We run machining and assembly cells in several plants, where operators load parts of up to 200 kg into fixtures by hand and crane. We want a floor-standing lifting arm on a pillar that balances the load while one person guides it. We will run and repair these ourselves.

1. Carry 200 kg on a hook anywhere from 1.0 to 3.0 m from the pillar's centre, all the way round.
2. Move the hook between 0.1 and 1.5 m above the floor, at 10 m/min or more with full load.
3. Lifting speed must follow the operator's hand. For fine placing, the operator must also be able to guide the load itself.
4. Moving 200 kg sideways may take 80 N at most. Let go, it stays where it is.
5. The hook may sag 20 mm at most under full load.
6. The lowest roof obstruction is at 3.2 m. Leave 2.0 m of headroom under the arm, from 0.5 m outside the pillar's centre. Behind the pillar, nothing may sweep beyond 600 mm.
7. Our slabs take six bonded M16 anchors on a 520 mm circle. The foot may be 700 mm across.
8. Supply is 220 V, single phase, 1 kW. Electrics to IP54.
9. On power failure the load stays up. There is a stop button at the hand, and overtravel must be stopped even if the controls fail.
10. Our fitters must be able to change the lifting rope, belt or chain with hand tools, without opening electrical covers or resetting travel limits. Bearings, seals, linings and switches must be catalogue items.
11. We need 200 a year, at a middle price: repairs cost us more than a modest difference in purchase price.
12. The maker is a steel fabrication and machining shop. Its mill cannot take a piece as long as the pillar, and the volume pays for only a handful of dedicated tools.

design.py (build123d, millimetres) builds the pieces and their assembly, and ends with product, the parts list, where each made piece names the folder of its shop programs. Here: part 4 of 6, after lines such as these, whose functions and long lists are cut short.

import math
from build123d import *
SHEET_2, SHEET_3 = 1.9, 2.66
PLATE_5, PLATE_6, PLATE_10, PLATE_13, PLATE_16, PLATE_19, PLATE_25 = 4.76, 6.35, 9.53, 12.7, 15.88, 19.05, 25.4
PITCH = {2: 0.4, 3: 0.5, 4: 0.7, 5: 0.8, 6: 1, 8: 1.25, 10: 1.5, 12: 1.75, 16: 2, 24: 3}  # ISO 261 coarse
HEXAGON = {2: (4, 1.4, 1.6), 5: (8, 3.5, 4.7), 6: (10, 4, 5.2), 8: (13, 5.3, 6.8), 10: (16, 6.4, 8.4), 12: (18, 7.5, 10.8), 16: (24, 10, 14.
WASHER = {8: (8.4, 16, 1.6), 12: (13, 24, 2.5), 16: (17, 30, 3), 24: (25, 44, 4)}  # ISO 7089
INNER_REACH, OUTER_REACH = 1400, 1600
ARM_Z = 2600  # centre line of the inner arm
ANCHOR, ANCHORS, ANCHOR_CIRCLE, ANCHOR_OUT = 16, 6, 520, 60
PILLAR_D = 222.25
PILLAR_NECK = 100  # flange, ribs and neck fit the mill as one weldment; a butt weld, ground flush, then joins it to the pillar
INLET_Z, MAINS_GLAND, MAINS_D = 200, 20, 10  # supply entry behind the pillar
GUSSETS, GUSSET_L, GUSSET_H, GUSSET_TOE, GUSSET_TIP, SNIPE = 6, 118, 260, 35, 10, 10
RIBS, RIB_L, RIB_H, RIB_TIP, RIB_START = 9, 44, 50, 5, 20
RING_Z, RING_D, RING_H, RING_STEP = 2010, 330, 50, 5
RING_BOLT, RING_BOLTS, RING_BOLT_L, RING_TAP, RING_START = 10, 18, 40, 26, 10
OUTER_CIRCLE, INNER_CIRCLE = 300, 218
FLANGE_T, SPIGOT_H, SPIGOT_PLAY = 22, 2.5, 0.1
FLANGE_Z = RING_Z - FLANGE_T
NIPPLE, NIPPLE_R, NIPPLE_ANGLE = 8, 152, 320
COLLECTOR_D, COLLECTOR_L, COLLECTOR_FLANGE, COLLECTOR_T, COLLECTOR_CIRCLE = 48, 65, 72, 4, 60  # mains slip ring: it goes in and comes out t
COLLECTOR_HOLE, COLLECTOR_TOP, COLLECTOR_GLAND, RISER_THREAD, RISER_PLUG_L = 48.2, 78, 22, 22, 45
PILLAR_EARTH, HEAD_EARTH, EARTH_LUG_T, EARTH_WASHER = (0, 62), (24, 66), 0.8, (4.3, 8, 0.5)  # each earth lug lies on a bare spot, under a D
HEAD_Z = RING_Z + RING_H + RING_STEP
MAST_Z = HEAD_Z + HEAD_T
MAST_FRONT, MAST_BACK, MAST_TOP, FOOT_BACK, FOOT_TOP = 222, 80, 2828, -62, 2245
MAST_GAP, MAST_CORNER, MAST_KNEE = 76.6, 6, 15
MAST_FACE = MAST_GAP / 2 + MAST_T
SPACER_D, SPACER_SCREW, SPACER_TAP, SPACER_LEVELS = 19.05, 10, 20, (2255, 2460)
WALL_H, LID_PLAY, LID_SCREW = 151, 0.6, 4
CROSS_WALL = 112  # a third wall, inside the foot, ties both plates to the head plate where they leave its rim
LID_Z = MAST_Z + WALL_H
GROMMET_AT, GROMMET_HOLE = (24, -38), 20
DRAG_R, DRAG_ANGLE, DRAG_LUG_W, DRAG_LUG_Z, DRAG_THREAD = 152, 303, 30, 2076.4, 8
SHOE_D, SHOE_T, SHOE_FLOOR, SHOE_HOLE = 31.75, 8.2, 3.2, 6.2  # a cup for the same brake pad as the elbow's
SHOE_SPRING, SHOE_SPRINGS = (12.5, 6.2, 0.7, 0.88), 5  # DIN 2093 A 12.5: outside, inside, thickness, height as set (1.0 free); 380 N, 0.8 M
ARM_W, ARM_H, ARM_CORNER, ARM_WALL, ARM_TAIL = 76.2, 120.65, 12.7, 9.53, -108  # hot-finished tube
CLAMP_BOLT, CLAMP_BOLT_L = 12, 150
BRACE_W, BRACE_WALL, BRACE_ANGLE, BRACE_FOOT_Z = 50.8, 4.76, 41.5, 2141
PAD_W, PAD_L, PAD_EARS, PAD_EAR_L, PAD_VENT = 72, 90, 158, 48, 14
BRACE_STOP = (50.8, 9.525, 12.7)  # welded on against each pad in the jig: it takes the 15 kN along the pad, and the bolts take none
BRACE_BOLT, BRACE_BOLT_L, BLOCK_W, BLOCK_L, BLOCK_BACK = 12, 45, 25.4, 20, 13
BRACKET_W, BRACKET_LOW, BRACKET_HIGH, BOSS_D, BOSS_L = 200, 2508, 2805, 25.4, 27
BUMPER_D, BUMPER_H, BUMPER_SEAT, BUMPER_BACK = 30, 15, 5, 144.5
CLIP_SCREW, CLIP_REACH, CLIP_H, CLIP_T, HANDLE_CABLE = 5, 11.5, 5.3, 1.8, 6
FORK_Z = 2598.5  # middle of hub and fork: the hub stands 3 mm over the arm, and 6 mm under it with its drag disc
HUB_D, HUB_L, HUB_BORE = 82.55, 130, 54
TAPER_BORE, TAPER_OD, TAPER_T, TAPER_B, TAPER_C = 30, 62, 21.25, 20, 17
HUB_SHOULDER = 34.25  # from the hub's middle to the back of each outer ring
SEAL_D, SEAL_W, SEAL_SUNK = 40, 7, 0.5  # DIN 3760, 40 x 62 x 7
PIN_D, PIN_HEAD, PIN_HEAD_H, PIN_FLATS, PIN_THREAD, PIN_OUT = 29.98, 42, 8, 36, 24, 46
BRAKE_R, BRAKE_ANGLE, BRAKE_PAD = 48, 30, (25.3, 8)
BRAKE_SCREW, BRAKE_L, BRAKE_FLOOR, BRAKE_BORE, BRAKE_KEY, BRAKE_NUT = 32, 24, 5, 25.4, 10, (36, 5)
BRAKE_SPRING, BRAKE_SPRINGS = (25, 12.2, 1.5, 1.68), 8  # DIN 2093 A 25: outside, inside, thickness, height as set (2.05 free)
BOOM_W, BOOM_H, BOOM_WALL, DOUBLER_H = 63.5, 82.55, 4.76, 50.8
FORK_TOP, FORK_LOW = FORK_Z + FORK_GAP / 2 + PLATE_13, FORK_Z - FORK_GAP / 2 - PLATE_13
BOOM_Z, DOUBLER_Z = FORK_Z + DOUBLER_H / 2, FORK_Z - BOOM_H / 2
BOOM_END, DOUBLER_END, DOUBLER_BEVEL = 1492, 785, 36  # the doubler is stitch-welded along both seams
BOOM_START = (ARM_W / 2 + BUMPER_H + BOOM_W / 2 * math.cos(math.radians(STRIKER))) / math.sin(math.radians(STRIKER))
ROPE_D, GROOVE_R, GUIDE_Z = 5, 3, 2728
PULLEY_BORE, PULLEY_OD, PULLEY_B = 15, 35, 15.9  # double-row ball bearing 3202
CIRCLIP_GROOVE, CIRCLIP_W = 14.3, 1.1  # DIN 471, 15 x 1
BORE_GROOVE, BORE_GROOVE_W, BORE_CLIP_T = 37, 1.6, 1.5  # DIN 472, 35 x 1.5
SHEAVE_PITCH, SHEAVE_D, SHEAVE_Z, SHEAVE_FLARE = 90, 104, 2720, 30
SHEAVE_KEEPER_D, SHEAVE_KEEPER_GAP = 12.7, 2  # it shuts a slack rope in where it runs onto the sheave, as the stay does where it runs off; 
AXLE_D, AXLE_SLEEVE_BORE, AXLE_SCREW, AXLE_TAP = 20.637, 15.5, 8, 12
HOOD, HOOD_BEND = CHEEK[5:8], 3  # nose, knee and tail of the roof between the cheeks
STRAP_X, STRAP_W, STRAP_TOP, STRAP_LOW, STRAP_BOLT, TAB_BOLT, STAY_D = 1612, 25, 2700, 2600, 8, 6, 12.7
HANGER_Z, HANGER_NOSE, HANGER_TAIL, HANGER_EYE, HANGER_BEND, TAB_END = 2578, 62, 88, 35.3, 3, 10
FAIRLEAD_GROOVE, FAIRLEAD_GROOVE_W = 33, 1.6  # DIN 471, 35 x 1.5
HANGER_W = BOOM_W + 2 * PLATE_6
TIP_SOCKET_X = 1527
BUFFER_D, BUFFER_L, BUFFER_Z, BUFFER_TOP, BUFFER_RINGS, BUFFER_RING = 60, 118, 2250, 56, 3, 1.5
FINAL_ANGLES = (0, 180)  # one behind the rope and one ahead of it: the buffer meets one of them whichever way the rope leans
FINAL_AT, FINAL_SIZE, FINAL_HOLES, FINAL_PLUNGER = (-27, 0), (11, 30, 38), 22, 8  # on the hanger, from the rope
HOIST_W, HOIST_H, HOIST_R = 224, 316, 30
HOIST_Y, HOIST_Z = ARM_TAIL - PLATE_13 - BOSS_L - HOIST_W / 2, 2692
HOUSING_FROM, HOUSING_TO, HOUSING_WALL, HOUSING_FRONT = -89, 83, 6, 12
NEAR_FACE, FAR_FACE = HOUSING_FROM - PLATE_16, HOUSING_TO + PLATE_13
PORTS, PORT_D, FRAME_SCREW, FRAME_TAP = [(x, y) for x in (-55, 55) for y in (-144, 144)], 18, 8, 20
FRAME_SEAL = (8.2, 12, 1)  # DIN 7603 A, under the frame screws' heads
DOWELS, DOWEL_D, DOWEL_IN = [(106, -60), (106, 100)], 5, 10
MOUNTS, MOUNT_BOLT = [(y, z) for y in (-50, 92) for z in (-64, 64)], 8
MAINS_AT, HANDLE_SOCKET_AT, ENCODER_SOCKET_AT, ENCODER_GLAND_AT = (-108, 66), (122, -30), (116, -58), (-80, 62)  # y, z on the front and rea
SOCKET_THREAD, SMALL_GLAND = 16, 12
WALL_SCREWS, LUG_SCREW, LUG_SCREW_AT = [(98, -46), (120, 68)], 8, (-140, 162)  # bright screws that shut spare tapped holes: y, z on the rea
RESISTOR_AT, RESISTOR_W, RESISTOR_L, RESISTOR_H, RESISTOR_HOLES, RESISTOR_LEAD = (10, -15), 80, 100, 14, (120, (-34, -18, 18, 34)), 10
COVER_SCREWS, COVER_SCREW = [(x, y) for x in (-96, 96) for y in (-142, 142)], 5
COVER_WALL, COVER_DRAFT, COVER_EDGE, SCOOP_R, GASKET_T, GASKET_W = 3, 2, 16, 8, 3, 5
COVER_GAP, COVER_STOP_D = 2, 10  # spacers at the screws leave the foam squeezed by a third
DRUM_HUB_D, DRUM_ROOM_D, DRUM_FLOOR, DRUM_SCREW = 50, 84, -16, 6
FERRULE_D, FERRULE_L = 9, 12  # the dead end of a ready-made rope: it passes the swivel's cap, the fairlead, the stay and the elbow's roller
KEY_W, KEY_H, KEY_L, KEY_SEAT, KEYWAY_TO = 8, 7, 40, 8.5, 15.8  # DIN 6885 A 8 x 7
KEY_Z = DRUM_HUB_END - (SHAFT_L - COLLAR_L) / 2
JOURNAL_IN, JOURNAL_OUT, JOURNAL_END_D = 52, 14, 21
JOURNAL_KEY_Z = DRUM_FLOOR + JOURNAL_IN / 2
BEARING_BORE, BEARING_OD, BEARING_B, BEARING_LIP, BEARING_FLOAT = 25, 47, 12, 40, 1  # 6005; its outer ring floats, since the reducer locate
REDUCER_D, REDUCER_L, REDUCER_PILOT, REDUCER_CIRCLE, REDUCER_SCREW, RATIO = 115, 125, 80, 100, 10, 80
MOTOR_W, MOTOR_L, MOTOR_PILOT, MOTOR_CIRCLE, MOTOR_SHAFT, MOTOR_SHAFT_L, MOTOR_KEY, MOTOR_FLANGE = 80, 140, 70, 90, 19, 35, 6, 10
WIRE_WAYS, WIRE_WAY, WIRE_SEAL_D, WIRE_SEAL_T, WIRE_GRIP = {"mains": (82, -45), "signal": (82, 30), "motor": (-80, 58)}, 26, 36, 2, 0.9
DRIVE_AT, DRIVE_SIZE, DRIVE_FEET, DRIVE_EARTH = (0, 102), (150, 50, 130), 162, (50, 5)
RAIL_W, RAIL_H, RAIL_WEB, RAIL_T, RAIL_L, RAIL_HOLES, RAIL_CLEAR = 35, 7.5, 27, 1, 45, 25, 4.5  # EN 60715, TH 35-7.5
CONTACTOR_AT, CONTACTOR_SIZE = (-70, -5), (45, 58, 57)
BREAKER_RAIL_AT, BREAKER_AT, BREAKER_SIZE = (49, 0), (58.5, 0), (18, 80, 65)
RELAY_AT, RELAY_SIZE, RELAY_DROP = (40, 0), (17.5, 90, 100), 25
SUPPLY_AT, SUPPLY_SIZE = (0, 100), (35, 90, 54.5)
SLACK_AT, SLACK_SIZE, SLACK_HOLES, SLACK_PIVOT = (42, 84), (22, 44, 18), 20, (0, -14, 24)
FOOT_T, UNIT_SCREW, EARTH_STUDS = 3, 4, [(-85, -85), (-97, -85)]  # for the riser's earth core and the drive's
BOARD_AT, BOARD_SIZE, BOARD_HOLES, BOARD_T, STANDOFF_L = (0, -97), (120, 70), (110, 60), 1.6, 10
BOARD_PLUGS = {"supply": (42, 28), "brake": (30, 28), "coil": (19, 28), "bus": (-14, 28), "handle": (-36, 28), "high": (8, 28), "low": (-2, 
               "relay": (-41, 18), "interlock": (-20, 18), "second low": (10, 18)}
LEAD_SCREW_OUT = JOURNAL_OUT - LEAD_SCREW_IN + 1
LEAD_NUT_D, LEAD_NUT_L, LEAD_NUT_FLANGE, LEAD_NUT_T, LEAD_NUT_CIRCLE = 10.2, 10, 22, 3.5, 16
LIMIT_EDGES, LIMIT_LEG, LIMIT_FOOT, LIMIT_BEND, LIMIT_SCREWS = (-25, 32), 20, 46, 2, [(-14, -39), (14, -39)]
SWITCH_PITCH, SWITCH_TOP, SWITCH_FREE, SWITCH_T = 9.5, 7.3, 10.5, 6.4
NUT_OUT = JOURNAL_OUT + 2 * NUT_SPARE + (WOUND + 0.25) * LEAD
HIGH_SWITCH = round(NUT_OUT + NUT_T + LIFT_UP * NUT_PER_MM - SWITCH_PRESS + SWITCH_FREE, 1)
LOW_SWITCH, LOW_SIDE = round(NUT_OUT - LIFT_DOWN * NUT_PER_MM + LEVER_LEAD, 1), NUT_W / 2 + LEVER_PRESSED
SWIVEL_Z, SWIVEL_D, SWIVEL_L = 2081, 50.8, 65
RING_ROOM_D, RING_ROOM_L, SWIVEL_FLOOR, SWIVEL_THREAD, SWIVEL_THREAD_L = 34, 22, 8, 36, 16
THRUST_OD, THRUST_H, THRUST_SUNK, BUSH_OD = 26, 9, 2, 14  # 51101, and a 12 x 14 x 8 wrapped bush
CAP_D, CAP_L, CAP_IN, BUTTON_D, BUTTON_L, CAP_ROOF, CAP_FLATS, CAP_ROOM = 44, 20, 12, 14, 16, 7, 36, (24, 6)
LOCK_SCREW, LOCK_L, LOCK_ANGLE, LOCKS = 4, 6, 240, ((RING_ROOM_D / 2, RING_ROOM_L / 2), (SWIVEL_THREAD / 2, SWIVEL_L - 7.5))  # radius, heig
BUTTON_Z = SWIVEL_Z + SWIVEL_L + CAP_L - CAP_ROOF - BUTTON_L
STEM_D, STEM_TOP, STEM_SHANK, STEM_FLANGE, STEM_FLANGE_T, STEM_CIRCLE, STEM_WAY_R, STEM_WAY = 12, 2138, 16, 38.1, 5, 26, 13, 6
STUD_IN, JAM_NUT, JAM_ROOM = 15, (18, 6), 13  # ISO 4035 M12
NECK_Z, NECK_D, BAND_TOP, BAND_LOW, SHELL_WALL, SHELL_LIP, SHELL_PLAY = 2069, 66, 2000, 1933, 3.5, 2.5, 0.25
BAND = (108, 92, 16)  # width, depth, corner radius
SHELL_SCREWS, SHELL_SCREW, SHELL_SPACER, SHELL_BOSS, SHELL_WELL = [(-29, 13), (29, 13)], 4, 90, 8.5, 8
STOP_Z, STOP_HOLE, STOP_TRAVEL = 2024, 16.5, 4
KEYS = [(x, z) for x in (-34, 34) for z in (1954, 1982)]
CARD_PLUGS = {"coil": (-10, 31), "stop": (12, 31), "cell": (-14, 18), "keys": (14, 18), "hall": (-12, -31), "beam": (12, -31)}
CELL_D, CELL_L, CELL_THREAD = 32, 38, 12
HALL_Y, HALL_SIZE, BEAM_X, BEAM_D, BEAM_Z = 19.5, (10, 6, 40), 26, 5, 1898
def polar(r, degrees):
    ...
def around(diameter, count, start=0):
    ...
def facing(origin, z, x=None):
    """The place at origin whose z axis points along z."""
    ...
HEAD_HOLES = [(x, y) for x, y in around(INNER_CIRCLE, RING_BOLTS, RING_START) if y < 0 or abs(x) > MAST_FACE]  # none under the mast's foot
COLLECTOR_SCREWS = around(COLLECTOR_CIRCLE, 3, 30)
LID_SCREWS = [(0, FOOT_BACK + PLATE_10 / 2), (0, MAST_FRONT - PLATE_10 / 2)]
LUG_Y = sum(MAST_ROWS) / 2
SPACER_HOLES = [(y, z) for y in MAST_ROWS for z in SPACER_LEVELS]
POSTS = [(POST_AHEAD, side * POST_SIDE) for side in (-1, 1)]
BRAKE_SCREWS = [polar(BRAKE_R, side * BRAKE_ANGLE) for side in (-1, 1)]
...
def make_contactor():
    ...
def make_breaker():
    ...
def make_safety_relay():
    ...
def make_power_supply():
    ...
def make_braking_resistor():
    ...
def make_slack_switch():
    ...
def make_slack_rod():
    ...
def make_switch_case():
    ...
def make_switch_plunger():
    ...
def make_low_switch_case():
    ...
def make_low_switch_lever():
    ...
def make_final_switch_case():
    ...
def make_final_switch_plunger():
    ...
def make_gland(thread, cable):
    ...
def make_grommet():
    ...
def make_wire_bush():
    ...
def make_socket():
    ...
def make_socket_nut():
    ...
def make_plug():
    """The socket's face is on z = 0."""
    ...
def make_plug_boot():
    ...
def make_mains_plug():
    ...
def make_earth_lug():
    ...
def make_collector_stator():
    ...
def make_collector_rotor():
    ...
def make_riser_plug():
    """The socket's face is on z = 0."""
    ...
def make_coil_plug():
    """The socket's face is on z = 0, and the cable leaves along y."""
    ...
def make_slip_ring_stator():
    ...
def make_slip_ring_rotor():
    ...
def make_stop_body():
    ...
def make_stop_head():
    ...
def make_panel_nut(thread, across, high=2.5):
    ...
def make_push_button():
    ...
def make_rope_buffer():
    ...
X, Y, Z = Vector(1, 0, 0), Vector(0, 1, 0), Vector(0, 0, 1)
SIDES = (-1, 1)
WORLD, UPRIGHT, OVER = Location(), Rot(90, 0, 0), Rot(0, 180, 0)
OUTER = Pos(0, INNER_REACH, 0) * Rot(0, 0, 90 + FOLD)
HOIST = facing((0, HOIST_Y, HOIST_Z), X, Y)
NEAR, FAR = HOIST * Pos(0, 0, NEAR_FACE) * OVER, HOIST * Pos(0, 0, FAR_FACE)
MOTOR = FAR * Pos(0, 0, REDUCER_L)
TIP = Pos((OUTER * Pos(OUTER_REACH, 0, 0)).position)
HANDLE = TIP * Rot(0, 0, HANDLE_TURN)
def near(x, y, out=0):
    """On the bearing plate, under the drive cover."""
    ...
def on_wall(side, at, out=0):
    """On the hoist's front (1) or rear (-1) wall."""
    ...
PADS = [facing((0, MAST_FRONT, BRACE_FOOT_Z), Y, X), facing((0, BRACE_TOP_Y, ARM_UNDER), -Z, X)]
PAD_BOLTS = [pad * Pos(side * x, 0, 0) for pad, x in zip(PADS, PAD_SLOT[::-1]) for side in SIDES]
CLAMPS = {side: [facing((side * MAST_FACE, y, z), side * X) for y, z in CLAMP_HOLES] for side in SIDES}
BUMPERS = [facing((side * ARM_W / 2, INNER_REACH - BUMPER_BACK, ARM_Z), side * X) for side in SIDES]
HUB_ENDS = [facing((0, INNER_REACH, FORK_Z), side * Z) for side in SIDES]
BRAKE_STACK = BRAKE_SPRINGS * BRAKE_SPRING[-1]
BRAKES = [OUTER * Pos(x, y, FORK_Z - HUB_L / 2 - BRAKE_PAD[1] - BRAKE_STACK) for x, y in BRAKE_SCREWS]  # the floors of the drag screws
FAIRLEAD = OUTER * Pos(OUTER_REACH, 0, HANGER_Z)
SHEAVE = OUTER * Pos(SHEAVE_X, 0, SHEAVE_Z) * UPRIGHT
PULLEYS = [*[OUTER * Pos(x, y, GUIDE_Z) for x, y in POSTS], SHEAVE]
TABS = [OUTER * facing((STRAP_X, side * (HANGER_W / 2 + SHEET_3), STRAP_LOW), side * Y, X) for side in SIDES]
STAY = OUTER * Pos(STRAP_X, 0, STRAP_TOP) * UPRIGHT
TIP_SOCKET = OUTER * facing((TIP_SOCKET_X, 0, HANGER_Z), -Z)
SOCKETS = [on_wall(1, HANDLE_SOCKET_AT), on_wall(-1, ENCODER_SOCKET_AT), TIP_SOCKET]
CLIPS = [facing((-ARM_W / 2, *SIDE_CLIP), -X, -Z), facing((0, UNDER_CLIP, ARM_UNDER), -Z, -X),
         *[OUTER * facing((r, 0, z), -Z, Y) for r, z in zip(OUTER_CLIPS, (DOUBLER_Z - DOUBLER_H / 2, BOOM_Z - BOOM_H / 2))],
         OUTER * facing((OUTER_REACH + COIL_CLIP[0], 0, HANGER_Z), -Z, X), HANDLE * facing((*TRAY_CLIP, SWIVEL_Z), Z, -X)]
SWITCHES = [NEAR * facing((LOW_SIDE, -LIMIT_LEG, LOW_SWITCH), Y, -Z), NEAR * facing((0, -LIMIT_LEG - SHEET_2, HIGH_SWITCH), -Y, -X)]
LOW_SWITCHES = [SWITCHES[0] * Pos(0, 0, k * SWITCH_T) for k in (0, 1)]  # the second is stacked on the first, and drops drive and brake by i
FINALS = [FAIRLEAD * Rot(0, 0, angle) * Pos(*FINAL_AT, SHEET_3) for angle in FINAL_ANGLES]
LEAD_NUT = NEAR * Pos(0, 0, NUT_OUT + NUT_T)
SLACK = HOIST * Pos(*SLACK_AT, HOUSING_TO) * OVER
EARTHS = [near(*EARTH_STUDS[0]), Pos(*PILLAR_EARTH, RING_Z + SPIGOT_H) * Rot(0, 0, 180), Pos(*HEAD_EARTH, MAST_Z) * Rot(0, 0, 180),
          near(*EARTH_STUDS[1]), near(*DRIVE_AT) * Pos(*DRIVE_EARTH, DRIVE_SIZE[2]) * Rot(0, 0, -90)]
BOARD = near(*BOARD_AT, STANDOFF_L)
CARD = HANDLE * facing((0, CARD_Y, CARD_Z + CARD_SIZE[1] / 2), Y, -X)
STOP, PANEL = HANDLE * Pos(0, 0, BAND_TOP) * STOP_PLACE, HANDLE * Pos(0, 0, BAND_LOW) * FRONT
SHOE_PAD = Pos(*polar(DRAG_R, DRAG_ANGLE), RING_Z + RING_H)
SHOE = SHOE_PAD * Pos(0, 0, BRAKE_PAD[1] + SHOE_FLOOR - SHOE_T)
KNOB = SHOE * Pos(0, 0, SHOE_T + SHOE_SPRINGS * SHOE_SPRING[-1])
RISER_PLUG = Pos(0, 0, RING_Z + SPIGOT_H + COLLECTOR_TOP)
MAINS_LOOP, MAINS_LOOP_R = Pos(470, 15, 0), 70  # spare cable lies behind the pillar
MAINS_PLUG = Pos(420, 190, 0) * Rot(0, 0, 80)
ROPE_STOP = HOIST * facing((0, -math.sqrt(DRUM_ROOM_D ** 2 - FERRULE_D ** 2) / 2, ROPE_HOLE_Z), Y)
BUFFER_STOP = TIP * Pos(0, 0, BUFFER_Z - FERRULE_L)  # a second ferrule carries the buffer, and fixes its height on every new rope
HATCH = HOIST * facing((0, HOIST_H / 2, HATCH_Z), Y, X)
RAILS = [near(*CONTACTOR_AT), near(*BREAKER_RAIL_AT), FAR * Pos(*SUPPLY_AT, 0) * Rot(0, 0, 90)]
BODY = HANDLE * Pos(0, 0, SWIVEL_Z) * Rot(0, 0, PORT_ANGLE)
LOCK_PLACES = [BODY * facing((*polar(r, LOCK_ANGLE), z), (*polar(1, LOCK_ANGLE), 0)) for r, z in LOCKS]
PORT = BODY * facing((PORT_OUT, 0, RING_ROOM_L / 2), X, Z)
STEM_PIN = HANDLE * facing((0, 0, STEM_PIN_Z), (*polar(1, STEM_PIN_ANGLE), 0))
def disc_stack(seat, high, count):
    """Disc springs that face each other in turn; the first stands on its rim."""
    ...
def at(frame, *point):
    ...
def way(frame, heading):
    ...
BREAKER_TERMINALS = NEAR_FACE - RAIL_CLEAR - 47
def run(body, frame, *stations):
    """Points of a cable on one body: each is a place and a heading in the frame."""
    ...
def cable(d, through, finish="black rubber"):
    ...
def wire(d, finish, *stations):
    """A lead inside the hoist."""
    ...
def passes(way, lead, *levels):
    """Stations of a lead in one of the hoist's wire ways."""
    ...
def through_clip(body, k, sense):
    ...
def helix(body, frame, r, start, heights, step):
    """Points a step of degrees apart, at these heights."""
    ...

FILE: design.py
def festoon():
    """From the hoist along both arms to the tip."""
    points = run("head", SOCKETS[0], ((0, 0, 38), Z), ((0, 0, 62), Z))
    points += run("head", WORLD, ((-75, -45, 2740), (-0.3, 0.2, -1)), ((-95, -10, 2500), (0, 0.25, -1)), ((-90, 207, 2291), Y), ((-62, 365, 2480), (0.1, 0.15, 1)))
    points += through_clip("head", 0, -1) + run("head", WORLD, ((-50, 530, 2510), (0, 1, -0.7)), ((-40, 750, 2420), Y), ((-18, 1030, 2490), (0, 1, 0.6))) + through_clip("head", 1, 1)
    points += run("head", WORLD, ((-40, 1190, 2430), (-0.3, 0.3, -1))) + run("outer arm", OUTER, ((200, 125, 2230), (1, -0.6, 0)), ((385, 30, 2440), (0.35, -0.2, 1)))
    points += through_clip("outer arm", 2, 1) + run("outer arm", OUTER, ((795, CLIP_REACH, 2469), X), ((1180, CLIP_REACH, 2520), (1, 0, 0.25))) + through_clip("outer arm", 3, 1)
    points += run("outer arm", OUTER, ((1452, 8, 2525), (0.5, 0, -1)), ((1500, 2, 2480), X)) + run("outer arm", TIP_SOCKET, ((0, 0, 62), -Z), ((0, 0, 38), -Z))
    return cable(HANDLE_CABLE, points)


def final_leads():
    """Two cores each: from the rear final limit switch to the back of the tip's socket, and past the rope to the front one."""
    face = FINAL_SIZE[0] / 2
    lead = run("outer arm", FINALS[0], ((-face, 6, 28), -X), ((-30, 6, 28), -X)) + run("outer arm", OUTER, ((TIP_SOCKET_X, 5, HANGER_Z + 10), -Z))
    link = run("outer arm", FINALS[0], ((face, 11, 28), X)) + run("outer arm", FINALS[1], ((face, -11, 28), -X))
    return [cable(3, lead), cable(3, link)]


def mains():
    r, lies = PILLAR_D / 2, MAINS_D / 2
    lead = run("pillar", MAINS_PLUG, ((-22, 0, 18), -X)) + helix("pillar", MAINS_LOOP, MAINS_LOOP_R, 180, [lies + 1 + 3 * k for k in range(8)], 90)
    lead += run("pillar", WORLD, ((405, 40, 60), (-0.7, -0.7, 0.7)), ((345, 0, 135), (-1, -0.1, 1)), ((240, 0, INLET_Z), (-1, 0, 0.2)),
                ((r + 40, 0, INLET_Z), -X), ((r - 20, 0, INLET_Z), -X), ((0, -60, INLET_Z + 60), (-1, 0, 0.5)))
    lead += helix("pillar", WORLD, 70, 180, [INLET_Z + 110 + 40 * k for k in range(5)], -90)  # slack, for lifting the slip ring out
    lead += run("pillar", WORLD, ((0, 0, INLET_Z + 600), Z), *[((0, 0, RING_Z + SPIGOT_H - COLLECTOR_L - z), Z) for z in (2 * COLLECTOR_GLAND, 0)])
    y, z = MAINS_AT
    riser = run("head", RISER_PLUG, ((0, 0, RISER_PLUG_L - 14), Z), ((0, 0, RISER_PLUG_L), Z))
    riser += run("head", WORLD, ((*GROMMET_AT, LID_Z - 5), Z), ((*GROMMET_AT, LID_Z + 8), (0.1, -0.1, 1)), ((58, -68, 2400), (0.15, -0.1, 1)),
                ((z + 6, ARM_TAIL + 32, HOIST_Z + y - 36), (0.1, -0.1, 1)), ((z, ARM_TAIL, HOIST_Z + y), -Y))
    c, d = BREAKER_AT
    riser += run("head", HOIST, ((HOIST_W / 2 - HOUSING_FRONT, y, z), -X), ((66, y, z - 34), -Z), *passes("mains", "riser", HOUSING_FROM + 4, NEAR_FACE - 4), ((88, -88, NEAR_FACE - 94), -Z),
                 ((73, -60, NEAR_FACE - 126), (-0.5, 1, 0)), ((c, d - 32, NEAR_FACE - 94), Z), ((c, d - 32, BREAKER_TERMINALS), Z))
    earth = run("pillar", EARTHS[1], ((0, 18, 2), Y), ((0, PILLAR_EARTH[1] - COLLECTOR_FLANGE / 2, 2), Y))
    bond = run("head", EARTHS[2], ((0, 18, 2), Y), ((2, 32, 16), Z), ((8, 40, 58), (0.3, 0.5, 1))) + run("head", RISER_PLUG, ((4, 6, RISER_PLUG_L), -Z))
    return [cable(MAINS_D, lead), cable(MAINS_D, riser), cable(3, earth, "green plastic"), cable(3, bond, "green plastic")]


def hoist_wiring():
    n, f, rear = NEAR_FACE, FAR_FACE, HOUSING_WALL - HOIST_W / 2
    socket = {name: (BOARD_AT[0] - x, BOARD_AT[1] + y) for name, (x, y) in BOARD_PLUGS.items()}

    def to_board(name, over=30, pin=0):
        x, y = socket[name]
        return ((x + pin, y, n - STANDOFF_L - over), Z), ((x + pin, y, n - STANDOFF_L - BOARD_T), Z)

    def to_drive(x):
        return ((x, DRIVE_AT[1] - 31, n - DRIVE_SIZE[2] - 36), Y), ((x, DRIVE_AT[1] - 10, n - DRIVE_SIZE[2] - 10), Z)

    def to_second_row(x):
        return ((x, DRIVE_AT[1] - 35, n - DRIVE_SIZE[2] - 48), Y), ((x, DRIVE_AT[1] + 5, n - DRIVE_SIZE[2] - 10), Z)

    def from_relay(x, y):
        return (RELAY_AT[0] + x, RELAY_AT[1] + y, n - RAIL_CLEAR - RELAY_SIZE[2] + RELAY_DROP), -Z

    def from_stud(k):
        return (EARTH_STUDS[k][0], EARTH_STUDS[k][1] + 18, n - 2), Y

    def from_motor(z, dy):
        return ((-MOTOR_W / 2 - 12, 0, f + REDUCER_L + z), -X), ((-80, dy, f + REDUCER_L + z - 28), -Z)

    breaker, contactor, supply = (BREAKER_AT[0], BREAKER_AT[1] + 30, BREAKER_TERMINALS), n - RAIL_CLEAR - 45, f + RAIL_CLEAR + 32.5
    (cx, cy), (gy, gz), (ey, ez) = CONTACTOR_AT, ENCODER_GLAND_AT, ENCODER_SOCKET_AT
    return [
        wire(6, "grey plastic", (breaker, -Z), ((56, 28, n - 105), (-0.2, -0.1, -1)), ((10, 25, n - 128), -X), ((cx + 9, cy + 24, contactor - 30), Z), ((cx + 9, cy + 24, contactor), Z)),
        wire(6, "grey plastic", ((cx, cy - 24, contactor), -Z), ((-58, -5, n - 125), (0.5, 1, -0.8)), ((-10, 27, n - 150), (1, 0.3, -0.2)), *to_drive(28)),
        wire(5, "grey plastic", ((SUPPLY_AT[0] + 36, SUPPLY_AT[1], supply), Z), ((75, 40, f + 70), (0.3, -1, 0)), *passes("mains", "supply", f + 4, n - 4), ((90, -20, n - 60), (0, 0.6, -1)), ((76, 20, n - 90), (-0.5, 1, 0)), ((breaker[0] + 4, breaker[1] + 6, breaker[2]), Z)),
        wire(4, "red plastic", ((SUPPLY_AT[0] - 36, SUPPLY_AT[1], supply), Z), ((-54, 82, f + 64), (-1, -1, 0)), *passes("motor", "24 V", f + 4, n - 4), ((-42, 30, n - 60), -Y), ((-42, -36, n - 62), -Y), *to_board("supply", 28)),
        wire(7, "orange plastic", *from_motor(40, 10), *passes("motor", "motor", f + 4, n - 4), ((-56, 46, n - 140), -Z), *to_drive(-56)),
        wire(4, "black plastic", *from_motor(75, 22), *passes("motor", "brake", f + 4, n - 4), ((-37, 24, n - 50), -Y), ((-37, -36, n - 50), -Y), *to_board("brake", 22)),
        wire(6, "black rubber", *from_motor(105, 34), *passes("motor", "encoder", f + 4, HOUSING_TO - 2), ((-86, 20, 52), -Y), ((-84, gy + 22, gz), -Y), ((rear, gy, gz), -X), ((-HOIST_W / 2 - 24, gy, gz), -X),
             ((-168, -30, gz - 6), (-0.2, 1, -0.2)), ((-185, ey - 30, 20), (-0.1, 1, -0.6)), ((-200, ey + 4, ez + 32), (0, 0, -1)), ((-HOIST_W / 2 - 62, ey, ez), X), ((-HOIST_W / 2 - 38, ey, ez), X)),
        wire(6, "black rubber", ((10 - HOIST_W / 2, ey, ez), X), ((-80, ey - 26, ez), -Y), *passes("motor", "encoder", HOUSING_FROM + 2, n - 4), ((-28, 46, n - 140), -Z), *to_drive(-28)),
        wire(5, "white plastic", ((-HOIST_W / 2, *RESISTOR_AT), X), ((rear + 2, *RESISTOR_AT), X), ((-87, 30, -25), (0, 1, -0.6)), *passes("motor", "resistor", HOUSING_FROM + 2, n - 4), ((0, 46, n - 140), -Z), *to_drive(0)),
        wire(6, "black rubber", ((HOIST_W / 2 - 10, *HANDLE_SOCKET_AT), -X), ((80, 104, -56), (0, -1, -1.2)), ((86, 68, HOUSING_FROM + 7), -Y), *passes("signal", "handle", n + 2, n - 4), ((96, -5, n - 36), (0, -1, -0.2)), ((100, -45, n - 45), (0, -1, -0.3)), ((88, -108, n - 75), (-1, -0.3, -0.4)), *to_board("handle", 55)),
        wire(4, "grey plastic", ((SLACK_AT[0], SLACK_AT[1] + SLACK_SIZE[1] / 2, HOUSING_TO - 9), Y), ((62, 122, 50), -Z), ((68, 102, -56), (0, -1, -1.5)), ((77, 68, HOUSING_FROM + 7), -Y), *passes("signal", "slack", n + 2, n - 4), ((73, 0, n - 44), (0, -1, -0.3)), ((46, -58, n - 56), (-1, -0.4, 0)), *to_board("slack", 24)),
        wire(4, "violet plastic", ((*socket["bus"], n - STANDOFF_L - BOARD_T), -Z), ((*socket["bus"], n - 70), -Z), ((40, -30, n - 140), (0.4, 1, -0.4)), ((56, 46, n - 156), (0, 1, -0.3)), *to_drive(56)),
        wire(5, "brown plastic", ((*socket["interlock"], n - STANDOFF_L - BOARD_T), -Z), ((*socket["interlock"], n - 90), -Z), ((32, -30, n - 160), (0, 1, -0.4)), *to_second_row(28)),
        wire(5, "brown plastic", from_relay(0, -37), ((40, -52, n - 112), -Y), ((41, -72, n - 100), (0, -0.6, 1)), ((41, -84, n - 60), Z), *to_board("relay", 20)),
        wire(4, "brown plastic", from_relay(4, 37), ((46, 40, n - 130), -Z), *to_second_row(56)),
        wire(3, "blue plastic", from_relay(-4, 37), ((10, 36, n - 108), -X), ((cx + 18, cy + 24, contactor - 20), Z), ((cx + 18, cy + 24, contactor), Z)),
        wire(3, "blue plastic", ((cx + 18, cy - 24, contactor), -Z), ((-36, -48, n - 70), (0.7, -1, 0)), *to_board("coil")),
        *[wire(1.5, "yellow plastic", ((-LOW_SIDE - 9, -17, n - LOW_SWITCH + 8 * s), -X), ((-43, -28, n - LOW_SWITCH + 4 * s), -Y), ((-14, -56, n - 76 + 2 * s), (1, -0.7, 1)), *to_board("low", 30, 2 * s)) for s in SIDES],
        *[wire(1.5, "yellow plastic", ((-LOW_SIDE - 9, SWITCH_T - 17, n - LOW_SWITCH + 8 * s), -X), ((-46, -26, n - 84 + 4 * s), (0, -1, 0.3)), ((-33, -50, n - 77 + 2 * s), (0.7, -1, 0.3)), *to_board("second low", 30, 2 * s)) for s in SIDES],
        *[wire(1.5, "yellow plastic", ((8 * s, -25, n - HIGH_SWITCH - 9), -Z), ((5 * s, -42, n - HIGH_SWITCH - 20), -Y), *to_board("high", 100, s)) for s in SIDES],
        wire(3, "green plastic", from_stud(0), ((-80, -50, n - 30), -Z), ((-10, -53, n - 90), X), ((44, -51, n - 86), (1, 0.2, 0)), ((BREAKER_AT[0] - 6, BREAKER_AT[1] - 30, BREAKER_TERMINALS), Z)),
        cable(3, run("head", HOIST, from_stud(1), ((-99, -40, n - 12), (0, 1, -0.4)), ((-99, 50, n - 45), (0, 1, -0.6)), ((-92, 102, n - 108), (0.2, 0.3, -1))) + run("head", EARTHS[4], ((0, 28, 2), -Y), ((0, 18, 2), -Y)), "green plastic"),
    ]


def handle_wiring():
    def lead(d, name, *stations):
        return cable(d, run("handle", HANDLE, *stations) + run("handle", CARD, ((*CARD_PLUGS[name], BOARD_T), -Z)), "grey plastic")

    inner = 18 - BAND[1] / 2
    return [
        lead(4, "coil", ((10, 0, SWIVEL_Z), -Z), ((STEM_WAY_R, 0, NECK_Z + 1), -Z), ((STEM_WAY_R, 0, NECK_Z - 20), -Z), ((19, -8, 2020), (0, -1, -1))),
        lead(2.5, "stop", ((0, 30 - BAND[1] / 2, STOP_Z - 1.5), Y), ((-12, -13, 2008), -Z)),
        lead(2, "cell", ((CELL_D / 2, 0, 1983), X), ((24, -10, 1983), -Y)),
        lead(1.5, "hall", ((0, HALL_Y + 3, HALL_Z + HALL_SIZE[2]), Z), ((20, 8, 1955), (0.2, -1, 0))),
        lead(1.5, "beam", ((BEAM_X, 0, BEAM_Z + 25), Z), ((22, 5, 1944), (-0.4, 0.8, 1)), ((14, 25, 1954), (-1, 1, 0)), ((-8, 30, 1956), -X), ((-25, 0, 1950), -Y)),
        *[lead(1, "keys", ((x, inner, z), Y), *([((21, 4, z + 2), (-0.4, 1, 0)), ((0, 21, 1985), -X), ((-21, 4, 1985), (-0.3, -1, 0))] if x > 0 else []), ((-24, -12, 1983), (0.6, -1, 0))) for x, z in KEYS],
    ]


# ================================================================ lists for the product
def copies(name, first, last=None):
    """copies("Pin", 3): Pin-1 to Pin-3; copies("Pin", 4, 6): Pin-4 to Pin-6."""
    return [f"{name}-{k}" for k in (range(first, last + 1) if last else range(1, first + 1))]


def earthing(k):
    return [f"Earth {name}-{k}" for name in ("lug", "washer", "screw")]


def joined(how, firsts, seconds):
    """Each of the first copies to its own second, or all to the same one."""
    firsts = [firsts] if isinstance(firsts, str) else firsts
    return [[a, b, how] for a, b in zip(firsts, [seconds] * len(firsts) if isinstance(seconds, str) else seconds)]


def put(names, heading=None, travel=0, frame=WORLD):
    step = {"put": [names] if isinstance(names, str) else names}
    return {**step, "from": way(frame, Vector(heading)), "travel": travel} if travel else step


def put_each(name, places, travel, first=1, sense=1):
    """Each copy comes in along the axis of its own place."""
    return [put(f"{name}-{k}", sense * Z, travel, place) for k, place in enumerate(places, first)]


def put_earth(k):
    return [put(name, Z, 20, EARTHS[k - 1]) for name in earthing(k)]


def group(name, *steps):
    return {"group": name, "steps": list(steps)}


def thread(male, d, start, end, pitch=None, xy=(0, 0)):
    return {"male": male, "d": d, "pitch": pitch or PITCH[d], "from": [*xy, start], "to": [*xy, end]}


def made(material, finish, *names, **more):
    return {name: {"folder": name.lower().replace(" ", "_"), "material": material, "finish": finish, **more} for name in names}


def bought(name, material, finish, grams, *threads, **more):
    return {"bought": name, "material": material, "finish": finish, "grams": grams, **({"threads": list(threads)} if threads else {}), **more}


def joint(name, kind, on, moves, frame, point, axis, **more):
    return {"name": name, "type": kind, "on": on, "moves": moves, "at": at(frame, *point), "axis": way(frame, axis), **more}


if __name__ == "__main__":
    gusset, rib, mast_plate, foot_wall, spacer, block, lug = make_gusset(), make_flange_rib(), make_mast_plate(), make_foot_wall(), make_mast_spacer(), make_brace_block(), make_arm_lug()
    boss, pad, sleeve, cheek, post, roller, strap = make_bracket_boss(), make_brace_pad(), make_seal_sleeve(), make_tip_cheek(), make_roller_post(), make_guide_roller(), make_hanger_strap()
    gasket, keeper, spring, earth_lug = make_cover_gasket(), make_rope_keeper(), make_grip_spring(), make_earth_lug()
    taper_outer, taper_inner, seal, circlip = make_taper_outer_ring(), make_taper_inner_ring(), make_shaft_seal(), make_circlip(CIRCLIP_GROOVE, 2.2, 3.6, 1)
    pulley_inner, pulley_outer = make_bearing_inner(PULLEY_BORE, PULLEY_OD, PULLEY_B), make_bearing_outer(PULLEY_BORE, PULLEY_OD, PULLEY_B)
    clip, bumper, socket, plug, gland, standoff = make_cable_clip(), make_bumper(), make_socket(), make_plug(), make_gland(MAINS_GLAND, MAINS_D), make_standoff(3, STANDOFF_L)
    button, button_nut, jam_nut, spring_seat, boot, earth_washer = make_push_button(), make_panel_nut(12, 14), make_panel_nut(CELL_THREAD, *JAM_NUT), make_spring_seat(), make_plug_boot(), make_ring(*EARTH_WASHER)
    rod, ring_bolt, clamp_bolt, brace_bolt, tab_bolt = make_anchor_rod(), make_hex_bolt(RING_BOLT, RING_BOLT_L), make_hex_bolt(CLAMP_BOLT, CLAMP_BOLT_L), make_hex_bolt(BRACE_BOLT, BRACE_BOLT_L), make_hex_bolt(TAB_BOLT, 16)
    washer, nut, lock_nut = {d: make_ring(*sizes) for d, sizes in WASHER.items()}, {d: make_nut(d) for d in HEXAGON}, {d: make_nut(d, True) for d in HEXAGON}
    brace_spacer, brace_stop, bore_circlip, key, rail = make_brace_spacer(), make_brace_stop(), make_bore_circlip(), make_key(), make_rail()
    drag_screw, drag_nut, drag_pad, lock_screw = make_elbow_drag_screw(), make_panel_nut(BRAKE_SCREW, *BRAKE_NUT), make_pin(*BRAKE_PAD), make_tipped_screw(LOCK_SCREW, LOCK_L)
    drag_spring, shoe_spring, cell_pin = make_disc_spring(*BRAKE_SPRING), make_disc_spring(*SHOE_SPRING), make_spring_pin(24)
    cover_stop, frame_seal, rope_ferrule = make_ring(5.3, COVER_STOP_D, COVER_GAP), make_ring(*FRAME_SEAL), make_ring(ROPE_D, FERRULE_D, FERRULE_L)
    final_case, final_plunger = make_final_switch_case(), make_final_switch_plunger()
    low_case, low_lever = make_low_switch_case(), make_low_switch_lever()
    cap_screw = {size: make_cap_screw(*size) for size in ((2, 12), (2, 20), (3, 6), (3, 10), (4, 8), (4, 10), (4, 25), (5, 12), (5, 16), (6, 20), (8, 30), (8, 50), (10, 30))}
    button_screw = {size: make_button_screw(*size) for size in ((3, 8), (4, 6), (4, 10), (4, 12), (5, 8), (5, 12), (8, 12), (8, 16), (10, 25))}
    dowel, shell_insert, shell_spacer = make_pin(DOWEL_D, 2 * DOWEL_IN), make_insert(SHELL_SCREW, 8), make_standoff(SHELL_SCREW, SHELL_SPACER)
    anchors, gussets, ribs = around(ANCHOR_CIRCLE, ANCHORS), [360 * (k + 0.5) / GUSSETS for k in range(GUSSETS)], [RIB_START + 360 * k / RIBS for k in range(RIBS)]
    collector = Pos(0, 0, RING_Z + SPIGOT_H)
    washer_12 = WASHER[12][2]

    assembly = Compound(children=[
        WORLD * make_base_plate(),  # Base plate-1
        Pos(0, 0, PLATE_16) * make_pillar(),  # Pillar-1
        Pos(0, 0, FLANGE_Z - PILLAR_NECK) * make_pillar_neck(),  # Pillar neck-1
        *[Rot(0, 0, a) * Pos(PILLAR_D / 2, PLATE_10 / 2, PLATE_16) * UPRIGHT * gusset for a in gussets],  # Gusset
        Pos(0, 0, FLANGE_Z) * make_top_flange(),  # Top flange-1
        *[Rot(0, 0, a) * Pos(PILLAR_D / 2, -PLATE_10 / 2, FLANGE_Z) * Rot(-90, 0, 0) * rib for a in ribs],  # Flange rib
        *[Pos(x, y, ANCHOR_OUT) * rod for x, y in anchors],  # Anchor rod
        *[Pos(x, y, PLATE_16) * washer[ANCHOR] for x, y in anchors],  # Anchor washer
        *[Pos(x, y, PLATE_16 + WASHER[ANCHOR][2]) * nut[ANCHOR] for x, y in anchors],  # Anchor nut
        *[place * gland for place in (facing((PILLAR_D / 2, 0, INLET_Z), X), on_wall(1, MAINS_AT))],  # Mains gland
        MAINS_PLUG * make_mains_plug(),  # Mains plug-1
        facing((*polar(NIPPLE_R, NIPPLE_ANGLE), FLANGE_Z), -Z) * make_grease_nipple(),  # Grease nipple-1
        collector * make_collector_stator(),  # Collector stator-1
        collector * make_collector_rotor(),  # Collector rotor-1
        *[collector * Pos(x, y, COLLECTOR_T) * cap_screw[5, 12] for x, y in COLLECTOR_SCREWS],  # Collector screw
        RISER_PLUG * make_riser_plug(),  # Riser plug-1
        Pos(0, 0, RING_Z) * make_slewing_outer_ring(),  # Slewing outer ring-1
        Pos(0, 0, RING_Z) * make_slewing_inner_ring(),  # Slewing inner ring-1
        *[facing((x, y, FLANGE_Z), -Z) * ring_bolt for x, y in around(OUTER_CIRCLE, RING_BOLTS, RING_START)],  # Flange bolt

        Pos(0, 0, HEAD_Z) * make_head_plate(),  # Head plate-1
        *[Pos(x, y, MAST_Z) * ring_bolt for x, y in HEAD_HOLES],  # Head bolt
        Pos(0, 0, DRAG_LUG_Z) * Rot(0, 0, DRAG_ANGLE) * make_drag_lug(),  # Drag lug-1
        SHOE * make_drag_shoe(),  # Drag shoe-1
        *[place * shoe_spring for place in disc_stack(SHOE * Pos(0, 0, SHOE_T), SHOE_SPRING[-1], SHOE_SPRINGS)],  # Shoe spring
        KNOB * make_drag_knob(),  # Drag knob-1
        *[facing((x, 0, MAST_Z), X, Y) * mast_plate for x in (-MAST_FACE, MAST_GAP / 2)],  # Mast plate
        *[Pos(0, y, MAST_Z) * UPRIGHT * foot_wall for y in (FOOT_BACK + PLATE_10, MAST_FRONT, CROSS_WALL)],  # Foot wall
        Pos(0, 0, LID_Z) * make_foot_lid(),  # Foot lid-1
        *[Pos(x, y, LID_Z + PLATE_5) * button_screw[LID_SCREW, 12] for x, y in LID_SCREWS],  # Lid screw
        Pos(*GROMMET_AT, LID_Z) * make_grommet(),  # Grommet-1
        *[facing((-MAST_GAP / 2, y, z), X) * spacer for y, z in SPACER_HOLES],  # Mast spacer
        *[facing((side * MAST_FACE, y, z), side * X) * button_screw[SPACER_SCREW, 25] for side in SIDES for y, z in SPACER_HOLES],  # Spacer screw

        Pos(0, 0, ARM_Z) * make_inner_arm(),  # Inner arm-1
        *[facing((0, LUG_Y, ARM_Z + side * ARM_H / 2), X, side * Y) * lug for side in SIDES],  # Arm lug
        *[place * washer[CLAMP_BOLT] for side in SIDES for place in CLAMPS[side]],  # Clamp washer
        *[place * Pos(0, 0, washer_12) * clamp_bolt for place in CLAMPS[1]],  # Clamp bolt
        *[place * Pos(0, 0, washer_12) * nut[CLAMP_BOLT] for place in CLAMPS[-1]],  # Clamp nut
        facing((0, MAST_FRONT + PLATE_13, BRACE_FOOT_Z), X, (0, *polar(1, BRACE_ANGLE))) * make_brace(),  # Brace-1
        *[place * pad for place in PADS],  # Brace pad
        *[place * Pos(0, side * (PAD_L + BRACE_STOP[1]) / 2, 0) * brace_stop for place, side in zip(PADS, (1, -1))],  # Brace stop
        *[place * Pos(0, 0, -BLOCK_BACK - BLOCK_L) * block for place in PAD_BOLTS],  # Brace block
        *[place * Pos(0, 0, -BLOCK_BACK) * brace_spacer for place in PAD_BOLTS],  # Brace spacer
        *[place * Pos(0, 0, PLATE_13) * washer[BRACE_BOLT] for place in PAD_BOLTS],  # Brace washer
        *[place * Pos(0, 0, PLATE_13 + washer_12) * brace_bolt for place in PAD_BOLTS],  # Brace bolt
        Pos(0, ARM_TAIL, HOIST_Z) * UPRIGHT * make_hoist_bracket(),  # Hoist bracket-1
        *[on_wall(1, place) * boss for place in MOUNTS],  # Bracket boss

        *[on_wall(1, place, BOSS_L + PLATE_13) * cap_screw[MOUNT_BOLT, 50] for place in MOUNTS],  # Hoist screw
        *[place * bumper for place in BUMPERS],  # Bumper
        *[place * Pos(0, 0, BUMPER_SEAT) * button_screw[CLIP_SCREW, 12] for place in BUMPERS],  # Bumper screw
        *[place * clip for place in CLIPS],  # Cable clip
        *[place * Pos(0, 0, CLIP_T) * button_screw[CLIP_SCREW, 8] for place in CLIPS[:4]],  # Clip screw
        *[place * Pos(0, 0, CLIP_T) * button_screw[CLIP_SCREW, 12] for place in CLIPS[4:]],  # Coil clip screw
        *[place * Pos(0, 0, -SHEET_3) * OVER * lock_nut[CLIP_SCREW] for place in CLIPS[4:]],  # Coil clip nut

        Pos(0, INNER_REACH, FORK_Z) * make_elbow_hub(),  # Elbow hub-1
        Pos(0, INNER_REACH, FORK_Z - HUB_L / 2) * make_drag_disc(),  # Drag disc-1
        Pos(0, INNER_REACH, FORK_Z) * make_cone_spacer(),  # Cone spacer-1
        *[end * Pos(0, 0, HUB_SHOULDER) * taper_outer for end in HUB_ENDS],  # Taper outer ring
        *[end * Pos(0, 0, HUB_SHOULDER) * taper_inner for end in HUB_ENDS],  # Taper inner ring
        *[end * Pos(0, 0, HUB_SHOULDER + TAPER_T) * sleeve for end in HUB_ENDS],  # Seal sleeve
        *[end * Pos(0, 0, HUB_L / 2 - SEAL_SUNK) * OVER * seal for end in HUB_ENDS],  # Shaft seal
        OUTER * Pos(0, 0, FORK_TOP) * make_elbow_pin(),  # Elbow pin-1
        OUTER * Pos(0, 0, FORK_LOW) * OVER * washer[PIN_THREAD],  # Pin washer-1
        OUTER * Pos(0, 0, FORK_LOW - WASHER[PIN_THREAD][2]) * OVER * lock_nut[PIN_THREAD],  # Pin nut-1
        *[place * Pos(0, 0, -BRAKE_FLOOR) * drag_screw for place in BRAKES],  # Elbow drag screw
        *[place * drag_spring for seat in BRAKES for place in disc_stack(seat, BRAKE_SPRING[-1], BRAKE_SPRINGS)],  # Drag spring
        *[place * drag_pad for place in (*[seat * Pos(0, 0, BRAKE_STACK) for seat in BRAKES], SHOE_PAD)],  # Drag pad
        *[OUTER * Pos(x, y, FORK_LOW) * OVER * drag_nut for x, y in BRAKE_SCREWS],  # Drag screw nut

        OUTER * Pos(0, 0, FORK_TOP - PLATE_13) * make_upper_fork(),  # Upper fork-1
        OUTER * Pos(0, 0, FORK_LOW) * make_lower_fork(),  # Lower fork-1
        OUTER * Pos(0, 0, BOOM_Z) * make_outer_arm(),  # Outer arm-1
        OUTER * Pos(0, 0, DOUBLER_Z) * make_doubler(),  # Doubler-1
        OUTER * facing((BOOM_START - PLATE_19, 0, FORK_Z), X, Y) * make_heel_plate(),  # Heel plate-1
        OUTER * Pos(DOUBLER_END, 0, DOUBLER_Z) * Rot(0, DOUBLER_BEVEL, 0) * facing((0, 0, 0), X, Y) * make_doubler_cap(),  # Doubler cap-1
        OUTER * facing((BOOM_END, 0, BOOM_Z), X, Y) * make_arm_cap(),  # Arm cap-1
        *[SHEAVE * Pos(0, 0, z) * cheek for z in (-HANGER_W / 2, BOOM_W / 2)],  # Tip cheek
        OUTER * Pos(HOOD[1][0], 0, HOOD[1][1]) * make_tip_hood(),  # Tip hood-1
        SHEAVE * Pos(0, (SHEAVE_D + SHEAVE_KEEPER_D) / 2 + SHEAVE_KEEPER_GAP) * make_sheave_keeper(),  # Sheave keeper-1
        *[OUTER * Pos(x, y, FORK_TOP) * post for x, y in POSTS],  # Roller post
        *[place * roller for place in PULLEYS[:2]],  # Guide roller
        *[place * Pos(0, 0, -PULLEY_B / 2) * pulley_inner for place in PULLEYS],  # Pulley bearing inner ring
        *[place * Pos(0, 0, -PULLEY_B / 2) * pulley_outer for place in PULLEYS],  # Pulley bearing outer ring
        *[place * Pos(0, 0, -PULLEY_B / 2 - BORE_CLIP_T) * bore_circlip for place in PULLEYS],  # Bore circlip
        *[place * Pos(0, 0, PULLEY_B / 2) * circlip for place in PULLEYS[:2]],  # Circlip
        SHEAVE * make_tip_sheave(),  # Tip sheave-1
        SHEAVE * Pos(0, 0, -BOOM_W / 2) * make_sheave_axle(),  # Sheave axle-1
        SHEAVE * Pos(0, 0, PULLEY_B / 2) * make_axle_sleeve(),  # Axle sleeve-1
        *[SHEAVE * facing((0, 0, side * HANGER_W / 2), side * Z) * button_screw[AXLE_SCREW, 16] for side in SIDES],  # Axle screw
        STAY * Pos(0, 0, -BOOM_W / 2) * make_rope_stay(),  # Rope stay-1
        *[STAY * Pos(0, 0, z) * strap for z in (-HANGER_W / 2 - SHEET_3, HANGER_W / 2)],  # Hanger strap
        STAY * Pos(0, 0, -HANGER_W / 2 - SHEET_3) * OVER * make_hex_bolt(STRAP_BOLT, 100),  # Strap bolt-1
        STAY * Pos(0, 0, HANGER_W / 2 + SHEET_3) * lock_nut[STRAP_BOLT],  # Strap nut-1
        FAIRLEAD * make_coil_hanger(),  # Coil hanger-1
        FAIRLEAD * make_fairlead(),  # Fairlead-1
        FAIRLEAD * Pos(0, 0, SHEET_3 + 0.1) * Rot(0, 0, 90) * make_circlip(FAIRLEAD_GROOVE, 3.9, 5.6, 1.5),  # Fairlead circlip-1
        *[place * final_case for place in FINALS],  # Final switch case
        *[place * final_plunger for place in FINALS],  # Final switch plunger
        *[FAIRLEAD * Rot(0, 0, angle) * Pos(x, y, 0) * OVER * button_screw[3, 8] for angle in FINAL_ANGLES for x, y in FINAL_SCREWS],  # Final switch screw
        *[place * tab_bolt for place in TABS],  # Tab bolt
        *[place * Pos(0, 0, -2 * SHEET_3) * OVER * lock_nut[TAB_BOLT] for place in TABS],  # Tab nut
        *[place * socket for place in SOCKETS],  # Socket
        *[place * Pos(0, 0, 14) * plug for place in SOCKETS],  # Plug
        *[place * Pos(0, 0, 14) * boot for place in SOCKETS],  # Plug boot
        TIP_SOCKET * Pos(0, 0, -SHEET_3) * OVER * make_socket_nut(),  # Socket nut-1

        HOIST * make_hoist_housing(),  # Hoist housing-1
        HOIST * Pos(0, 0, NEAR_FACE) * make_bearing_plate(),  # Bearing plate-1
        HOIST * Pos(0, 0, HOUSING_TO) * make_gear_plate(),  # Gear plate-1
        *[HOIST * Pos(x, y, z - DOWEL_IN) * dowel for z in (HOUSING_FROM, HOUSING_TO) for x, y in DOWELS],  # Dowel
        *[side * Pos(x, y, 0) * frame_seal for side in (NEAR, FAR) for x, y in PORTS],  # Frame screw seal
        *[side * Pos(x, y, FRAME_SEAL[2]) * cap_screw[FRAME_SCREW, 30] for side in (NEAR, FAR) for x, y in PORTS],  # Frame screw
        *[side * gasket for side in (NEAR, FAR)],  # Cover gasket
        *[side * Pos(x, y, 0) * cover_stop for side in (NEAR, FAR) for x, y in COVER_SCREWS],  # Cover spacer
        NEAR * Pos(0, 0, COVER_GAP) * Rot(0, 0, 180) * make_drive_cover(),  # Drive cover-1
        FAR * Pos(0, 0, COVER_GAP) * make_motor_cover(),  # Motor cover-1
        *[side * Pos(x, y, COVER_GAP + COVER_WALL) * cap_screw[COVER_SCREW, 16] for side in (NEAR, FAR) for x, y in COVER_SCREWS],  # Cover screw
        HATCH * make_hatch(),  # Hatch-1
        *[HOIST * facing((x, HOIST_H / 2 + SHEET_2, z), Y) * button_screw[UNIT_SCREW, 10] for x, z in HATCH_SCREWS],  # Hatch screw
        HOIST * Pos(*WIRE_WAYS["mains"], NEAR_FACE - WIRE_SEAL_T) * make_mains_seal(),  # Mains seal-1
        HOIST * Pos(*WIRE_WAYS["signal"], NEAR_FACE - WIRE_SEAL_T) * make_signal_seal(),  # Signal seal-1
        HOIST * Pos(*WIRE_WAYS["motor"], NEAR_FACE - WIRE_SEAL_T) * make_drive_seal(),  # Drive seal-1
        FAR * Pos(*WIRE_WAYS["mains"], 0) * make_supply_seal(),  # Supply seal-1
        FAR * Pos(*WIRE_WAYS["motor"], 0) * make_motor_seal(),  # Motor seal-1
        HOIST * make_drum(),  # Drum-1
        HOIST * make_drum_journal(),  # Drum journal-1
        *[HOIST * facing((KEY_SEAT, 0, z), X, Z) * key for z in (KEY_Z, JOURNAL_KEY_Z)],  # Drum key
        HOIST * facing((KEY_SEAT + KEY_H + 8, 0, KEY_Z), X) * make_set_screw(DRUM_SCREW, 8),  # Drum screw-1
        HOIST * Pos(0, 0, HOUSING_FROM - BEARING_B) * make_bearing_inner(BEARING_BORE, BEARING_OD, BEARING_B),  # Drum bearing inner ring-1
        HOIST * Pos(0, 0, HOUSING_FROM - BEARING_B) * make_bearing_outer(BEARING_BORE, BEARING_OD, BEARING_B),  # Drum bearing outer ring-1
        *[HOIST * Pos(x, y, HOUSING_TO - KEEPER_L / 2) * keeper for x, y in KEEPERS],  # Rope keeper
        *[place * rope_ferrule for place in (ROPE_STOP, BUFFER_STOP)],  # Rope ferrule
        TIP * Pos(0, 0, BUTTON_Z) * make_ring(ROPE_D, BUTTON_D, BUTTON_L),  # Rope button-1
        FAR * make_reducer_case(),  # Reducer case-1
        FAR * make_reducer_output(),  # Reducer output-1
        FAR * make_reducer_input(),  # Reducer input-1
        *[HOIST * facing((x, y, HOUSING_TO), -Z) * cap_screw[REDUCER_SCREW, 30] for x, y in around(REDUCER_CIRCLE, 4, 45)],  # Reducer screw
        MOTOR * make_motor_stator(),  # Motor stator-1
        MOTOR * make_motor_rotor(),  # Motor rotor-1
        *[MOTOR * Pos(x, y, MOTOR_FLANGE) * cap_screw[6, 20] for x, y in around(MOTOR_CIRCLE, 4, 45)],  # Motor screw
        NEAR * Pos(0, 0, LEAD_SCREW_OUT) * make_lead_screw(),  # Lead screw-1
        NEAR * facing((0, 0, JOURNAL_OUT / 2), X) * make_spring_pin(20),  # Journal pin-1
        NEAR * Pos(0, 0, NUT_OUT) * make_limit_nut(),  # Limit nut-1
        LEAD_NUT * make_lead_screw_nut(),  # Lead screw nut-1
        *[LEAD_NUT * Pos(x, y, LEAD_NUT_T) * cap_screw[3, 10] for x, y in NUT_SCREWS],  # Limit nut screw
        NEAR * make_limit_bracket(),  # Limit bracket-1
        *[near(x, y, SHEET_2) * cap_screw[UNIT_SCREW, 10] for x, y in LIMIT_SCREWS],  # Bracket screw
        *[place * low_case for place in LOW_SWITCHES],  # Low switch case
        *[place * low_lever for place in LOW_SWITCHES],  # Low switch lever
        SWITCHES[1] * make_switch_case(),  # Limit switch case-1
        SWITCHES[1] * make_switch_plunger(),  # Limit switch plunger-1
        *[SWITCHES[1] * Pos(side * SWITCH_PITCH / 2, 0, SWITCH_T) * cap_screw[2, 12] for side in SIDES],  # Switch screw
        *[LOW_SWITCHES[1] * Pos(side * SWITCH_PITCH / 2, 0, SWITCH_T) * cap_screw[2, 20] for side in SIDES],  # Low switch screw
        *[place * Pos(side * SWITCH_PITCH / 2, 0, -SHEET_2) * OVER * nut[2] for place in SWITCHES for side in SIDES],  # Switch nut
        SLACK * make_slack_switch(),  # Slack switch-1
        SLACK * make_slack_rod(),  # Slack switch rod-1
        *[HOIST * facing((x, y, HOUSING_TO - SLACK_SIZE[2]), -Z) * cap_screw[UNIT_SCREW, 25] for x, y in SLACK_SCREWS],  # Slack switch screw
        near(*DRIVE_AT) * make_servo_drive(),  # Servo drive-1
        *[near(x, y, FOOT_T) * cap_screw[UNIT_SCREW, 10] for x, y in DRIVE_SCREWS],  # Drive screw
        *[place * rail for place in RAILS],  # Rail
        *[place * Pos(side * RAIL_HOLES / 2, 0, RAIL_T) * cap_screw[UNIT_SCREW, 8] for place in RAILS for side in SIDES],  # Rail screw
        RAILS[0] * make_contactor(),  # Contactor-1
        near(*BREAKER_AT) * make_breaker(),  # Breaker-1
        near(*RELAY_AT) * make_safety_relay(),  # Safety relay-1
        RAILS[2] * make_power_supply(),  # Power supply-1
        *[near(x, y) * standoff for x, y in BOARD_SCREWS],  # Standoff
        BOARD * make_control_board(),  # Control board-1
        *[near(x, y, STANDOFF_L + BOARD_T) * cap_screw[3, 6] for x, y in BOARD_SCREWS],  # Board screw
        *[place * earth_lug for place in EARTHS],  # Earth lug
        *[place * Pos(0, 0, EARTH_LUG_T) * earth_washer for place in EARTHS],  # Earth washer
        *[place * Pos(0, 0, EARTH_LUG_T + EARTH_WASHER[2]) * cap_screw[UNIT_SCREW, 8] for place in EARTHS],  # Earth screw
        on_wall(-1, RESISTOR_AT) * make_braking_resistor(),  # Braking resistor-1
        *[on_wall(-1, place, FOOT_T) * cap_screw[UNIT_SCREW, 10] for place in RESISTOR_SCREWS],  # Resistor screw
        on_wall(-1, ENCODER_GLAND_AT) * make_gland(SMALL_GLAND, HANDLE_CABLE),  # Encoder gland-1
        *[on_wall(-1, place) * button_screw[UNIT_SCREW, 6] for place in WALL_SCREWS],  # Wall screw
        HOIST * facing((*LUG_SCREW_AT, HOUSING_TO), -Z) * button_screw[LUG_SCREW, 12],  # Lug screw-1

        TIP * Pos(0, 0, BUFFER_Z) * make_rope_buffer(),  # Rope buffer-1
        HANDLE * Pos(0, 0, SWIVEL_Z + SWIVEL_L) * make_swivel_cap(),  # Swivel cap-1
        BODY * make_swivel_body(),  # Swivel body-1
        *[place * lock_screw for place in LOCK_PLACES],  # Lock screw
        HANDLE * Pos(0, 0, SWIVEL_Z - SHEET_3) * make_coil_tray(),  # Coil tray-1
        *[HANDLE * facing((x, y, SWIVEL_Z - SHEET_3), -Z) * button_screw[UNIT_SCREW, 10] for x, y in TRAY_SCREWS],  # Tray screw
        BODY * make_slip_ring_stator(),  # Slip ring stator-1
        PORT * make_coil_plug(),  # Coil plug-1
        HANDLE * Pos(0, 0, SWIVEL_Z) * make_slip_ring_rotor(),  # Slip ring rotor-1
        HANDLE * Pos(0, 0, SWIVEL_Z + RING_ROOM_L) * make_ring(STEM_D + 0.06, BUSH_OD + 0.06, SWIVEL_FLOOR),  # Swivel bush-1
        HANDLE * Pos(0, 0, SWIVEL_Z + BEARING_SEAT) * make_thrust_housing_washer(),  # Thrust housing washer-1
        HANDLE * Pos(0, 0, SWIVEL_Z + BEARING_SEAT) * make_thrust_shaft_washer(),  # Thrust shaft washer-1
        HANDLE * Pos(0, 0, STEM_NUT_Z) * Rot(0, 0, STEM_PIN_ANGLE) * make_castle_nut(),  # Stem nut-1
        STEM_PIN * make_spring_pin(16),  # Stem pin-1
        HANDLE * Pos(0, 0, NECK_Z) * make_swivel_stem(),  # Swivel stem-1
        *[HANDLE * Pos(x, y, NECK_Z) * button_screw[3, 8] for x, y in STEM_SCREWS],  # Stem screw
        HANDLE * Pos(STEM_WAY_R, 0, NECK_Z - SHELL_WALL - STEM_FLANGE_T) * OVER * make_wire_bush(),  # Wire bush-1
        HANDLE * Pos(0, 0, BAND_TOP) * make_head_cap(),  # Head cap-1
        HANDLE * Pos(0, 0, BAND_LOW) * make_head_band(),  # Head band-1
        HANDLE * Pos(0, 0, BAND_LOW) * make_head_cup(),  # Head cup-1
        *[HANDLE * facing((x, y, BAND_TOP + BOSS_Z), -Z) * shell_insert for x, y in SHELL_SCREWS],  # Shell insert
        *[HANDLE * facing((x, y, BAND_TOP + BOSS_Z), -Z) * shell_spacer for x, y in SHELL_SCREWS],  # Shell spacer
        *[HANDLE * facing((x, y, BAND_LOW - SHELL_WALL), -Z) * cap_screw[SHELL_SCREW, 10] for x, y in SHELL_SCREWS],  # Shell screw
        STOP * make_stop_body(),  # Stop button body-1
        STOP * make_stop_head(),  # Stop button head-1
        STOP * Pos(0, 0, -SHELL_WALL) * OVER * make_panel_nut(16, 19),  # Stop button nut-1
